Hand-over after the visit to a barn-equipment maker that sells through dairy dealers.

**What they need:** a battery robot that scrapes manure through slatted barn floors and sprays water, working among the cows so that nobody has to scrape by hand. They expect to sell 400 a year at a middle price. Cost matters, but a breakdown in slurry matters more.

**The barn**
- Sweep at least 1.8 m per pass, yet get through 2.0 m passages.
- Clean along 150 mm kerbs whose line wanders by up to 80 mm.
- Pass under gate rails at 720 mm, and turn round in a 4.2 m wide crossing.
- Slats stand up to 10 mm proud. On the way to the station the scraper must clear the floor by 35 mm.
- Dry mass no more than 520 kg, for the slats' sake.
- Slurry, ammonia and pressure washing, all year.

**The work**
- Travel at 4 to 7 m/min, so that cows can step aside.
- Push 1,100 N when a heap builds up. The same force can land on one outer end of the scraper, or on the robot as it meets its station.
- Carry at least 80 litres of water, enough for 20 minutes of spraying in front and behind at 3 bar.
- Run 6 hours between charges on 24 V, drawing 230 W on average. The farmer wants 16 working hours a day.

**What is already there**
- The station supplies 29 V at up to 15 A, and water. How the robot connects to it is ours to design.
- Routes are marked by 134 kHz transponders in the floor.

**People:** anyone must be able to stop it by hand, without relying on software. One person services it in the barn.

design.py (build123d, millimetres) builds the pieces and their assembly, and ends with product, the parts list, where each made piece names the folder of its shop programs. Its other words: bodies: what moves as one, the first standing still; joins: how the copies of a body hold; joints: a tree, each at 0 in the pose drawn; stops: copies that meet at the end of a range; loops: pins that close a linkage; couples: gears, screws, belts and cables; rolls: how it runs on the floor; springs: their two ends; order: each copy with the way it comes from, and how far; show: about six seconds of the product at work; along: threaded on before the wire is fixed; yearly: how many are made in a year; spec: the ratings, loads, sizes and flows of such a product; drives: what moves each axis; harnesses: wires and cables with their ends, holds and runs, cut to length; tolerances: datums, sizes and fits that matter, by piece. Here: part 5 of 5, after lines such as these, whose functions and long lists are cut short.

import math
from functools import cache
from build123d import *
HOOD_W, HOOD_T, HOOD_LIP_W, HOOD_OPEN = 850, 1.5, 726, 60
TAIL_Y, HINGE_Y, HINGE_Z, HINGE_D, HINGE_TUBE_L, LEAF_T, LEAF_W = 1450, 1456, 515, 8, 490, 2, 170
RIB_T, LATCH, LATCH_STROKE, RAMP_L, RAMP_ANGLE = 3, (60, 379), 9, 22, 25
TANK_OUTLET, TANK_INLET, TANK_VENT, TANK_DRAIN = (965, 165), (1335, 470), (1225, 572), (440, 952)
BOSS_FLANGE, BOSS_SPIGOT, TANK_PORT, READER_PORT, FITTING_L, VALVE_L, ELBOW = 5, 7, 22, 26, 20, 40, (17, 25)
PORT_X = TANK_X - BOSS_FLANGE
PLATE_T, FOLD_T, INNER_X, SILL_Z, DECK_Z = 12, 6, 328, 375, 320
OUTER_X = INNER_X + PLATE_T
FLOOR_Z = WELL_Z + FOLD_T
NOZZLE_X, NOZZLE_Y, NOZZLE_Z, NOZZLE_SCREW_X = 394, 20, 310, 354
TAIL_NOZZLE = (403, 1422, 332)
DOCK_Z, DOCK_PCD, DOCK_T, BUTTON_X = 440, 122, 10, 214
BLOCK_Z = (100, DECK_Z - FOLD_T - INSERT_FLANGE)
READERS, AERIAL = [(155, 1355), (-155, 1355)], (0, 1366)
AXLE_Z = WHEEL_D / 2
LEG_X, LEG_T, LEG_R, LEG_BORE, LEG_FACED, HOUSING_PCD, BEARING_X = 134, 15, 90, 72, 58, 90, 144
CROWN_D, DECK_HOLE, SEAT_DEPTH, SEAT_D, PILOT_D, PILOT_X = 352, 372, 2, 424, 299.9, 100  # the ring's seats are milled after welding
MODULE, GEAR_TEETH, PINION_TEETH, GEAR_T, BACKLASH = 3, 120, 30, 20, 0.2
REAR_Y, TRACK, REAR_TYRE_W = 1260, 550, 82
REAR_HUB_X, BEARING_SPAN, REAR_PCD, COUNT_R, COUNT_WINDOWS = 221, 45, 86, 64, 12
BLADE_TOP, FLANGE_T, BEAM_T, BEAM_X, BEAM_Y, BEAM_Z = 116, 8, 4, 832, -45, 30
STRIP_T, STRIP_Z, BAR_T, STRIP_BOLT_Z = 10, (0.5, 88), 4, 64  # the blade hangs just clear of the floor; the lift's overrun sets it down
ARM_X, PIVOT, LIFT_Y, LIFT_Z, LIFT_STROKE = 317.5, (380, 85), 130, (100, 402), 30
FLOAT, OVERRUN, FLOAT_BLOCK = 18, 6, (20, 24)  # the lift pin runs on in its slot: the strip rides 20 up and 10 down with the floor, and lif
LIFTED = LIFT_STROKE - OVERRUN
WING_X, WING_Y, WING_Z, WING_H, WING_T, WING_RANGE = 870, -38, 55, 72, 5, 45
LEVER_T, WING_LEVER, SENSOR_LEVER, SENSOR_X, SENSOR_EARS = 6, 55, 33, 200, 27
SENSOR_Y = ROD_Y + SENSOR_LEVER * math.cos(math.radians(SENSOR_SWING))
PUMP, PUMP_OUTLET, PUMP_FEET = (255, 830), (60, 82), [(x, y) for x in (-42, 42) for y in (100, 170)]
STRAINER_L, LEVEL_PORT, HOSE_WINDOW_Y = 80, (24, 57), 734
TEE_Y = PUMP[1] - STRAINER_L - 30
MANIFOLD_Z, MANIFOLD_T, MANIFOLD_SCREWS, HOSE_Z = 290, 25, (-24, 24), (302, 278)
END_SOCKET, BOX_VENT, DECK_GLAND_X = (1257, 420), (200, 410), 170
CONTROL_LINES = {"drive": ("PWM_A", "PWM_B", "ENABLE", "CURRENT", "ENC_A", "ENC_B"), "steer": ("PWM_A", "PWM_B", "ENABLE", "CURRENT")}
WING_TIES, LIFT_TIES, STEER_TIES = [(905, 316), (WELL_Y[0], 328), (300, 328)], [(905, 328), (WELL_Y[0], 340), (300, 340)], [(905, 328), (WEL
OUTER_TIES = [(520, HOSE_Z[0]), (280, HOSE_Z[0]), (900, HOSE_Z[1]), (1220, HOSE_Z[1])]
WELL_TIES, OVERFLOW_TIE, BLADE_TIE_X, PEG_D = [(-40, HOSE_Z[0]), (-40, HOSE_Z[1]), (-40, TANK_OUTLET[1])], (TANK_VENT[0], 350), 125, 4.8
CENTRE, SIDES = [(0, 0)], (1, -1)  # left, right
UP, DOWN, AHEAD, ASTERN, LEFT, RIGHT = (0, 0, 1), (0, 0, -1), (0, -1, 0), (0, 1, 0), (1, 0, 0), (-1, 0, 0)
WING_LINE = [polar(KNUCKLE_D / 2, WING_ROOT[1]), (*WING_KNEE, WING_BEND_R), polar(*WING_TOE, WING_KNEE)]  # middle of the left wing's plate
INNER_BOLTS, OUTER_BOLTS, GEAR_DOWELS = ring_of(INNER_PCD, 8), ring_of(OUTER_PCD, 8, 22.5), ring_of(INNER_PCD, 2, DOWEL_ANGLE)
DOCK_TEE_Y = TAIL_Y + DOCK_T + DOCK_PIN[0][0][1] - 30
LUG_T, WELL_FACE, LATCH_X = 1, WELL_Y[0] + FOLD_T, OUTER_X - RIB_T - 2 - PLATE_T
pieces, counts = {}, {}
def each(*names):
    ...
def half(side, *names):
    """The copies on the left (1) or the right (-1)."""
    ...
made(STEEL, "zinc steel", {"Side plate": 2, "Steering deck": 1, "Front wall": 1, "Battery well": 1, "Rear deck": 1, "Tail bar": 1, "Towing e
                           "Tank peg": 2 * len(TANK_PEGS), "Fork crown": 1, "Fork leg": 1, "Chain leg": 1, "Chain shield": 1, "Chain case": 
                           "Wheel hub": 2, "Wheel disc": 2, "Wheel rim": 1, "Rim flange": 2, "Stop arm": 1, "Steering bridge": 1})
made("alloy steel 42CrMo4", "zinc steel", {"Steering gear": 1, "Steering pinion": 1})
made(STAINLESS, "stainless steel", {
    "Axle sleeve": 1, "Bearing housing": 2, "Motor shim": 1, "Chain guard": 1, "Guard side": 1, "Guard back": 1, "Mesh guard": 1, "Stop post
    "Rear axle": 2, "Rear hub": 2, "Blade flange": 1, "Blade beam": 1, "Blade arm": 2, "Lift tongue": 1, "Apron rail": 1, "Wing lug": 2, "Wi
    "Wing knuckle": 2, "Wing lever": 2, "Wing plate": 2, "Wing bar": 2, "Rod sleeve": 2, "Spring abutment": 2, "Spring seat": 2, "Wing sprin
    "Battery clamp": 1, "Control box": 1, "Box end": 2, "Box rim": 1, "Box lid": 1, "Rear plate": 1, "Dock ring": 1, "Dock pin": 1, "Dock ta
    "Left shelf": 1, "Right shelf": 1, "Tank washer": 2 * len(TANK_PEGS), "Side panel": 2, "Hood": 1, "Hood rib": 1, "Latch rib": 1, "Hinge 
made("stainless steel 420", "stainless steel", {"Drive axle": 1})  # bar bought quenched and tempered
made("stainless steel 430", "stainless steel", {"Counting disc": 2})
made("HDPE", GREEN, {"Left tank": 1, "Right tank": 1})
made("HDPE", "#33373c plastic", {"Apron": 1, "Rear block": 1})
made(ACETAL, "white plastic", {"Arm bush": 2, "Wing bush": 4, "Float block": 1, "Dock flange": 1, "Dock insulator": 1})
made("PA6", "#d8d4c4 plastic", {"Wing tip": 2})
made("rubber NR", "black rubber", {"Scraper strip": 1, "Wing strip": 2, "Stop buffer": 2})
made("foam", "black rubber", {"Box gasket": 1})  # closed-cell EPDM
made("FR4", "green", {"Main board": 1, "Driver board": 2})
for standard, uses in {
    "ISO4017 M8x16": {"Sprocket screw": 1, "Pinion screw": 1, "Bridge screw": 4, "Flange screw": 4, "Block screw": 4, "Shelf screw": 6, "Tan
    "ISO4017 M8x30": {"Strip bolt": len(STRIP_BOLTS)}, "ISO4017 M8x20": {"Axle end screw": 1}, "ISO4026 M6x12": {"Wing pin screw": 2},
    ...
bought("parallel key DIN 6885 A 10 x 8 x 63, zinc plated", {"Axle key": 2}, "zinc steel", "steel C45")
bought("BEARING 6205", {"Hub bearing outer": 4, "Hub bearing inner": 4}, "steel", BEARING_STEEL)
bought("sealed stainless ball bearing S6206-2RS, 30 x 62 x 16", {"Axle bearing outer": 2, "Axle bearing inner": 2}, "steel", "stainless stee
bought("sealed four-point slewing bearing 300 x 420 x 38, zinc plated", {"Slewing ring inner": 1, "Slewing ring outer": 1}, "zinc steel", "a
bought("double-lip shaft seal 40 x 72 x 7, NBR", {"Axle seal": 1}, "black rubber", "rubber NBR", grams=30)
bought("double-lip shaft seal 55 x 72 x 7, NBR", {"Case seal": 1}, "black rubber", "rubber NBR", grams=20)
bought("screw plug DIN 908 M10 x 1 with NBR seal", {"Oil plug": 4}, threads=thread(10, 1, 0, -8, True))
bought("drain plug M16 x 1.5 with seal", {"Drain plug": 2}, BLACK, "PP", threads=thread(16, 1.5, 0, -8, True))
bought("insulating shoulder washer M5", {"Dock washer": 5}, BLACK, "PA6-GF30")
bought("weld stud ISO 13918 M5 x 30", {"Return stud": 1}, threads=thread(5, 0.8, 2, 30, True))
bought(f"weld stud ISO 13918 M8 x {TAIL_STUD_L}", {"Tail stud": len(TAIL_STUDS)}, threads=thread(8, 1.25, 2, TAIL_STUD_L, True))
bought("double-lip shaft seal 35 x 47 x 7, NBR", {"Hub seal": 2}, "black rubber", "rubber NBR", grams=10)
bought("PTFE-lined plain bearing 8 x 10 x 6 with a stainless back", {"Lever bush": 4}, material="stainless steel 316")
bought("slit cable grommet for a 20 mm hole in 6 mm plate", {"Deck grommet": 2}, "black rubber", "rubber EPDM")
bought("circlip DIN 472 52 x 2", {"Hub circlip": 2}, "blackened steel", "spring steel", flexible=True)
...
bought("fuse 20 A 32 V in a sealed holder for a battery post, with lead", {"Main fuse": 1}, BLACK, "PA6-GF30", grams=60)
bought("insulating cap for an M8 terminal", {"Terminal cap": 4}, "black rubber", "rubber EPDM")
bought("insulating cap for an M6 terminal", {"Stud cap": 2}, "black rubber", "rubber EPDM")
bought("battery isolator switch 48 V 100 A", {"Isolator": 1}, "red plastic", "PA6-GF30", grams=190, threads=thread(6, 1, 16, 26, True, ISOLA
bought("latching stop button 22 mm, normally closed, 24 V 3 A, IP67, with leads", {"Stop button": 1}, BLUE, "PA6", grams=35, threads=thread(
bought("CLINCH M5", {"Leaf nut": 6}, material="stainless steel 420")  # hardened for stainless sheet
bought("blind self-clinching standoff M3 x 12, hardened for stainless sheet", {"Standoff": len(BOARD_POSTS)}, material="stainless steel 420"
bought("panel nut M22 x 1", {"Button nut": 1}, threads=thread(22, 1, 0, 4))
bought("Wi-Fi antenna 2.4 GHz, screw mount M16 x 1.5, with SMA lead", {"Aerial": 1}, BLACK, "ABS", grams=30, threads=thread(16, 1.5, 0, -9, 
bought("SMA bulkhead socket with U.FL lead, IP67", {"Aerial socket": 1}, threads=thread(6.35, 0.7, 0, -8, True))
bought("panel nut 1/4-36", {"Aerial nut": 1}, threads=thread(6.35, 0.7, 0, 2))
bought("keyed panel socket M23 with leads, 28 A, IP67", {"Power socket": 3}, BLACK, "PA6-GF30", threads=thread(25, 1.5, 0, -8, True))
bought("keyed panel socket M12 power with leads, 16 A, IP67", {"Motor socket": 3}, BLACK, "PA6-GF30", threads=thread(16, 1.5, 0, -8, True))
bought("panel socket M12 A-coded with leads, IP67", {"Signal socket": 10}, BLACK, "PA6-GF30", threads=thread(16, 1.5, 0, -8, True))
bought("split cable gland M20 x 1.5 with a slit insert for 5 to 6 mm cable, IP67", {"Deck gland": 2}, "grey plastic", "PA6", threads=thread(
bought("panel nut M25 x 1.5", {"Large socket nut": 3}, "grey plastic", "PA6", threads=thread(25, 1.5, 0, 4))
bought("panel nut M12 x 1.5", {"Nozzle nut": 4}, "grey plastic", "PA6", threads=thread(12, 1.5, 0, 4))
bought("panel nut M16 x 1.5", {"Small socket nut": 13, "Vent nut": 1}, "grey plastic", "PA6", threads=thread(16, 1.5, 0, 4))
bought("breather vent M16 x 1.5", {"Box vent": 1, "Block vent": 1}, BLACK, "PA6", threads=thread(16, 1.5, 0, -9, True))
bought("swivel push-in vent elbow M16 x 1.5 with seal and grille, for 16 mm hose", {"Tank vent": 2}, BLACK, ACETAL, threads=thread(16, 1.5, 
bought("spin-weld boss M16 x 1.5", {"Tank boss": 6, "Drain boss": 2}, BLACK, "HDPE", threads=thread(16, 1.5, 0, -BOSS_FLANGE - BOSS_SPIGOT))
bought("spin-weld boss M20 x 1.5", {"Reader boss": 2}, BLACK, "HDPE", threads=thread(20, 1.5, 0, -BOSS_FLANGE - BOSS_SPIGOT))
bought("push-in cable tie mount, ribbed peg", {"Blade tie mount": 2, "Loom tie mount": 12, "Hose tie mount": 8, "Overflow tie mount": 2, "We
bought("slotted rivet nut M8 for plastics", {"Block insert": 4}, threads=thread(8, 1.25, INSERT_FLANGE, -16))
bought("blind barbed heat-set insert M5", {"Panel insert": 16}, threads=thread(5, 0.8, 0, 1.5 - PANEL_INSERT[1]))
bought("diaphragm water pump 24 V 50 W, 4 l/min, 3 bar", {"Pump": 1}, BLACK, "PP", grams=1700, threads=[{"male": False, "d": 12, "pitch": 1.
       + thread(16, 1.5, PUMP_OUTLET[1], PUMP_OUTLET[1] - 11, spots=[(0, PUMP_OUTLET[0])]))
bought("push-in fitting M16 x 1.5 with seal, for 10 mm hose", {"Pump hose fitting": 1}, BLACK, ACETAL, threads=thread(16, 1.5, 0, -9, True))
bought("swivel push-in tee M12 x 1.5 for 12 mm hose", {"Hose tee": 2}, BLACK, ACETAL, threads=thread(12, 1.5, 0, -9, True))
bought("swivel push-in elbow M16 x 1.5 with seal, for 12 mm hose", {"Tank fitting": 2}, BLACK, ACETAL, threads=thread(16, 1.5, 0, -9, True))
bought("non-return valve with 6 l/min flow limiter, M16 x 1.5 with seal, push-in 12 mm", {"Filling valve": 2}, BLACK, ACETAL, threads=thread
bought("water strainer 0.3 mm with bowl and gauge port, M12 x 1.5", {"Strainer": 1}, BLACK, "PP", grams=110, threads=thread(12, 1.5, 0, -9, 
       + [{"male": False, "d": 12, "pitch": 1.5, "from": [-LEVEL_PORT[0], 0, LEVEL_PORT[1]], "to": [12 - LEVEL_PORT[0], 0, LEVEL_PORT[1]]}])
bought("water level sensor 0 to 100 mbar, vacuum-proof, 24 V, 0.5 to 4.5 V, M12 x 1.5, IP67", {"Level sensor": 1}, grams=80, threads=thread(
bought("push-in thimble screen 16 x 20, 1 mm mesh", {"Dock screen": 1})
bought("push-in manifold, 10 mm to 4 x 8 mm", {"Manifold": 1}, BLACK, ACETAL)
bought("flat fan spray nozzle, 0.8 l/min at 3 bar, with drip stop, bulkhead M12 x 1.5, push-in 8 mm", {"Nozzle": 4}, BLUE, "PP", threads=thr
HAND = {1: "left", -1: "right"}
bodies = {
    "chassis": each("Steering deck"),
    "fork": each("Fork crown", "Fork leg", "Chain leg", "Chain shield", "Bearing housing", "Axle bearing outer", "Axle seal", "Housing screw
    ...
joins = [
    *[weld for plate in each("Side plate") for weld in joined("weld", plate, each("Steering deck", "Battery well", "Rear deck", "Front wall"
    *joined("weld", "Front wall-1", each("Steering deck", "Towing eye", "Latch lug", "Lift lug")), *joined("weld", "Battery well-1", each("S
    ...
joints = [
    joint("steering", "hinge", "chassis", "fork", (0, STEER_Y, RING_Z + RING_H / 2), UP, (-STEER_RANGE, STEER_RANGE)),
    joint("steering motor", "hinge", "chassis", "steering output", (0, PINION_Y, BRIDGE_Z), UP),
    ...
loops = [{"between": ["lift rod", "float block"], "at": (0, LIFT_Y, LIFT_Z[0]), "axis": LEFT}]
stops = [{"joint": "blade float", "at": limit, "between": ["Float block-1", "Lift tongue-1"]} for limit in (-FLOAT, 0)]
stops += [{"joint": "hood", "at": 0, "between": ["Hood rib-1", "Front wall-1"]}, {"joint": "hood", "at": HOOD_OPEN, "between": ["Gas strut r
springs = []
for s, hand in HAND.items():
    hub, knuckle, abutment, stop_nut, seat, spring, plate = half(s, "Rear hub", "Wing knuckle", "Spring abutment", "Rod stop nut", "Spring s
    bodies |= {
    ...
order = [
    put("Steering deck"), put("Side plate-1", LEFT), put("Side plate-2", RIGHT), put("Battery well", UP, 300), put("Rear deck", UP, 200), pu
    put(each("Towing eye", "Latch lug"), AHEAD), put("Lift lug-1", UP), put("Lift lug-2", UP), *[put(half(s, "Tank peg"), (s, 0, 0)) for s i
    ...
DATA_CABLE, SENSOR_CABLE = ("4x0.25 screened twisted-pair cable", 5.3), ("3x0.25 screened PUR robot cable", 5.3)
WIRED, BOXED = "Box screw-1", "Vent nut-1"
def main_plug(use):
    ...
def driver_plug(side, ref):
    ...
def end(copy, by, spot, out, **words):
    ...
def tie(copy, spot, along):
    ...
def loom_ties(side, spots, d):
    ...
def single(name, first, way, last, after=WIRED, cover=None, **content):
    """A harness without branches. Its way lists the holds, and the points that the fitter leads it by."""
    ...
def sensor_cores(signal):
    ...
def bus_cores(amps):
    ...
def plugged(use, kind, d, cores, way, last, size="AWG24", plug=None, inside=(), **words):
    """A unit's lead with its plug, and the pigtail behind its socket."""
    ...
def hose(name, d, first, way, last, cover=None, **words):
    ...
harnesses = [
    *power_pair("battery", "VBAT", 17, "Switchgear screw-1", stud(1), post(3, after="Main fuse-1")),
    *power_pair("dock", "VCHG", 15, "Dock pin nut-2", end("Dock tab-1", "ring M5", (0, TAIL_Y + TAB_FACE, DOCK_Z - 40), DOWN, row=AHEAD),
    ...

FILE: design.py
for s, hand in HAND.items():
    out, inward, drive, side = (s, 0, 0), (-s, 0, 0), "drive" if s > 0 else "steer", hand.title()
    lines = ["+5V", "GND", *(f"{drive.upper()}_{line}>{line}" for line in CONTROL_LINES[drive])]
    colours = ("red", "black", "yellow", "orange", "green", "violet", "white", "grey")
    outlet, inlet, vent, vent_tie = half(s, "Tank fitting", "Filling valve", "Tank vent", "Overflow tie mount")
    elbow_x, spill_x = s * (PORT_X - ELBOW[0]), s * (OUTER_X + 14.2)
    hose_ties = [tie(copy, (s * (OUTER_X + 10.2), *spot), AHEAD if spot[0] < WELL_FACE else ASTERN) for copy, spot in zip(half(s, "Hose tie mount"), OUTER_TIES)]
    well_ties = [[tie(copy, (x, WELL_FACE + 6.2 + d / 2, z), RIGHT)] * (s < 0) for copy, (x, z), d in zip(each("Well tie mount"), WELL_TIES, (8, 8, 12))]
    sprays = [("Manifold-1", (PUMP[0] + s * 28, WELL_FACE + 14, z), out) for z in HOSE_Z]
    harnesses += [
        single(f"{drive.title()} supply link", main_plug(f"{drive} supply"), [], driver_plug(s, "J1"), BOXED,
               wires=[["GND", "a.1", "b.1", "AWG12 black silicone", 9], ["VMOT", "a.2", "b.2", "AWG12 red silicone", 9]]),
        single(f"{drive.title()} control link", main_plug(f"{drive} control"), [], driver_plug(s, "J3"), BOXED, "braid",
               wires=[[net, f"a.{pin}", f"b.{pin}", f"AWG24 {colour}", 0.05] for pin, (net, colour) in enumerate(zip(lines, colours), 1)]),
        *plugged(f"{hand} wing", *SENSOR_CABLE, sensor_cores(f"{hand.upper()}_WING"),
                 [*loom_ties(s, WING_TIES, 5.3), (s * 215, 155, 385), {"by": half(s, "Deck gland")[0], "at": (s * DECK_GLAND_X, LIFT_Y, DECK_Z + 3.5), "along": DOWN}, (s * 75, 95, 185),
                  tie(half(s, "Blade tie mount")[0], (s * BLADE_TIE_X, SENSOR_Y, BLADE_TOP + 8.9), out)],
                 end(half(s, "Wing sensor")[0], "lead", (s * (SENSOR_X - 20), SENSOR_Y, BLADE_TOP + 17), inward)),
        *plugged(f"{hand} wheel", *SENSOR_CABLE, sensor_cores(f"{hand.upper()}_WHEEL"), [(s * 356, REAR_Y, 340)],
                 end(half(s, "Wheel sensor")[0], "lead", (s * (OUTER_X + 25), REAR_Y, AXLE_Z + COUNT_R + 6.5), UP), exit=DOWN),
        *plugged(f"{hand} reader", *DATA_CABLE, bus_cores(0.12), [(s * 205, 1405, 385), {"by": half(s, "Deck grommet")[0], "at": (*READERS[s < 0], DECK_Z), "along": DOWN}],
                 end(half(s, "Tag reader")[0], "lead", (*READERS[s < 0], BLOCK_Z[0] + BOSS_SPIGOT), UP)),
        hose(f"{side} suction hose", 12, ("Hose tee-1", (PUMP[0] + s * 26, TEE_Y, TANK_OUTLET[1]), out), [*well_ties[2], (s * 334, HOSE_WINDOW_Y, TANK_OUTLET[1]), (elbow_x, 790, TANK_OUTLET[1])],
             (outlet, (elbow_x, TANK_OUTLET[0] - ELBOW[1], TANK_OUTLET[1]), AHEAD), "spiral", after=f"@{hand} tank"),  # wrapped against the window's edge; pushed in from below, behind the shelf's end
        hose(f"{side} filling hose", 12, ("Hose tee-2", (s * 26, DOCK_TEE_Y, DOCK_Z), out), [], (inlet, (s * (PORT_X - VALVE_L), *TANK_INLET), inward), after=f"@{hand} tank"),
        single(f"{side} overflow hose", end(vent, "fitting", (elbow_x, TANK_VENT[0], TANK_VENT[1] - ELBOW[1]), DOWN, after=f"@{hand} tank"), [tie(vent_tie, (spill_x, *OVERFLOW_TIE), DOWN)],
               {"by": "open", "at": (spill_x, OVERFLOW_TIE[0], OVERFLOW_TIE[1] - 50), "out": UP}, cables=[{"kind": "PU water hose 16 mm", "d": 16, "from": "a", "to": "b"}]),
        hose(f"{side} front spray hose", 8, sprays[0], [*well_ties[0], (s * 334, 724, HOSE_Z[0]), (s * 364, 680, HOSE_Z[0]), *hose_ties[:2], (s * 366, 140, 306), (s * 385, 92, 309)],
             (each("Nozzle")[s < 0], (s * NOZZLE_X, NOZZLE_Y + 24, NOZZLE_Z), ASTERN)),
        hose(f"{side} rear spray hose", 8, sprays[1], [*well_ties[1], (s * 334, 730, HOSE_Z[1]), (s * 358, 780, HOSE_Z[1]), *hose_ties[2:], (s * 350, 1340, 305), (s * 352, 1378, 385), (s * 385, 1408, 412)],
             (each("Nozzle")[2 + (s < 0)], (s * TAIL_NOZZLE[0], TAIL_NOZZLE[1], TAIL_NOZZLE[2] + 24), UP), "spiral"),
    ]
harnesses.append(hose("Pressure hose", 10, ("Pump hose fitting-1", (PUMP[0], PUMP[1] + PUMP_OUTLET[0], FLOOR_Z + PUMP_OUTLET[1] + 20), UP), [], ("Manifold-1", (PUMP[0], WELL_FACE + 40, MANIFOLD_Z), ASTERN)))

product = {
    "name": "Barn manure scraping robot",
    "yearly": 400,
    "pieces": pieces,
    "bodies": bodies,
    "joins": joins,
    "joints": joints,
    "loops": loops,
    "stops": stops,
    "springs": springs,
    "couples": [{"follows": "steering motor", "drive": "steering", "ratio": -GEAR_TEETH / PINION_TEETH, "between": ["Steering pinion-1", "Steering gear-1"]},
                {"follows": "drive motor", "drive": "drive wheel", "between": ["Motor sprocket-1", "Wheel sprocket-1"], "belt": "Chain-1"}],
    # Wheel: 0.525 N m x 520 x 0.6. Steering: 0.207 N m x 1,000 x 0.5. The drivers limit the peaks.
    # Neither worm locks itself at that efficiency: the drive motor has a spring brake, and the lift's screw holds its load.
    "drives": [{"joint": "drive wheel", "by": ["Drive gearmotor-1", "Drive output-1"], "rated": 160, "peak": 230, "speed": 35, "brake": True},
               {"joint": "steering", "by": ["Steering gearmotor-1", "Steering output-1"], "rated": 100, "peak": 180, "speed": 18, "brake": False},
               {"joint": "lift stroke", "by": ["Lift actuator-1", "Lift rod-1"], "rated": 1500, "peak": 2000, "speed": 6, "brake": True}],
    "rolls": {"along": AHEAD, "wheels": [["drive wheel", "Drive tyre-1"], ["left rear wheel", "Rear wheel-1"], ["right rear wheel", "Rear wheel-2"]], "driven_by": "drive wheel"},
    "order": order,
    "tolerances": {"Drive axle": {"general": "ISO 2768-mK", "features": [{"at": (15, 0, side * (BEARING_X + 8)), "size": "js6", "ra": 0.8} for side in SIDES]},
                   "Bearing housing": {"general": "ISO 2768-mK", "features": [{"at": (31, 0, 6), "size": "H7", "ra": 1.6}]},
                   **{leg: {"general": "ISO 2768-mK", "features": [{"at": (PLATE_T / 2, LEG_BORE / 2, 0), "size": "H8", "position": 0.1}]} for leg in ("Fork leg", "Chain leg")},
                   "Fork crown": {"general": "ISO 2768-mK", "features": [{"at": (0, PILOT_D / 2, PLATE_T - SEAT_DEPTH / 2), "size": "h8"}]},
                   "Rear hub": {"general": "ISO 2768-mK", "features": [{"at": (26, 0, 39), "size": "JS7", "ra": 1.6}]},
                   "Steering gear": {"general": "ISO 2768-mK", "features": [{"at": (*spot, GEAR_T / 2), "size": "H7", "position": 0.1} for spot in GEAR_DOWELS]}},
    "harnesses": harnesses,
    "show": [{"move": {"lift stroke": -OVERRUN, "blade float": -OVERRUN}, "seconds": 0.2},
             {"move": {"drive wheel": 150}, "seconds": 1.3, "steady": True},
             {"move": {"drive wheel": 240, "left wing": 35, "steering": -12}, "seconds": 0.9, "steady": True},
             {"move": {"drive wheel": 330, "left wing": 0, "right wing": 35, "steering": 12}, "seconds": 0.9, "steady": True},
             {"move": {"right wing": 0, "steering": 0, "lift stroke": 0, "blade float": 0}, "seconds": 0.4},
             {"move": {"lift stroke": LIFTED, "blade float": 0, "latch": LATCH_STROKE}, "seconds": 0.6},
             {"move": {"drive wheel": 200, "hood": HOOD_OPEN}, "seconds": 1.2},
             {"move": {"steering": 90}, "seconds": 0.8},
             {"move": {"steering": -90}, "seconds": 1.2},
             {"move": {"steering": 0, "hood": 0, "lift stroke": 0, "blade float": 0}, "seconds": 1}],
    "spec": {"grams": 440000, "volts": 24, "watts": 230, "run_hours": 6, "use": "vehicle, wet", "size": [None, None, 640],
             "flows": [{"of": "water", "bar": 3, "in": (0, TAIL_Y + 68, DOCK_Z), "out": (23, DOCK_TEE_Y, DOCK_Z), "bore": 6},
                       {"of": "water", "bar": 3, "in": (PUMP[0] + 23, TEE_Y, TANK_OUTLET[1]), "out": (PUMP[0], PUMP[1] + PUMP_OUTLET[0], FLOOR_Z + PUMP_OUTLET[1] + 17), "bore": 6}],
             "loads": [{"on": "Clamp bar-1", "newtons": 1100, "way": ASTERN, "at": (0, BEAM_Y - STRIP_T - BAR_T, 45)},
                       {"on": "Wing plate-1", "newtons": 1100, "way": ASTERN, "at": (WING_X + WING_LINE[-1][0], WING_Y + WING_LINE[-1][1], WING_Z)},
                       {"on": "Dock pin-1", "newtons": 1100, "way": AHEAD, "at": (0, TAIL_Y + 60, DOCK_Z)}]},
}
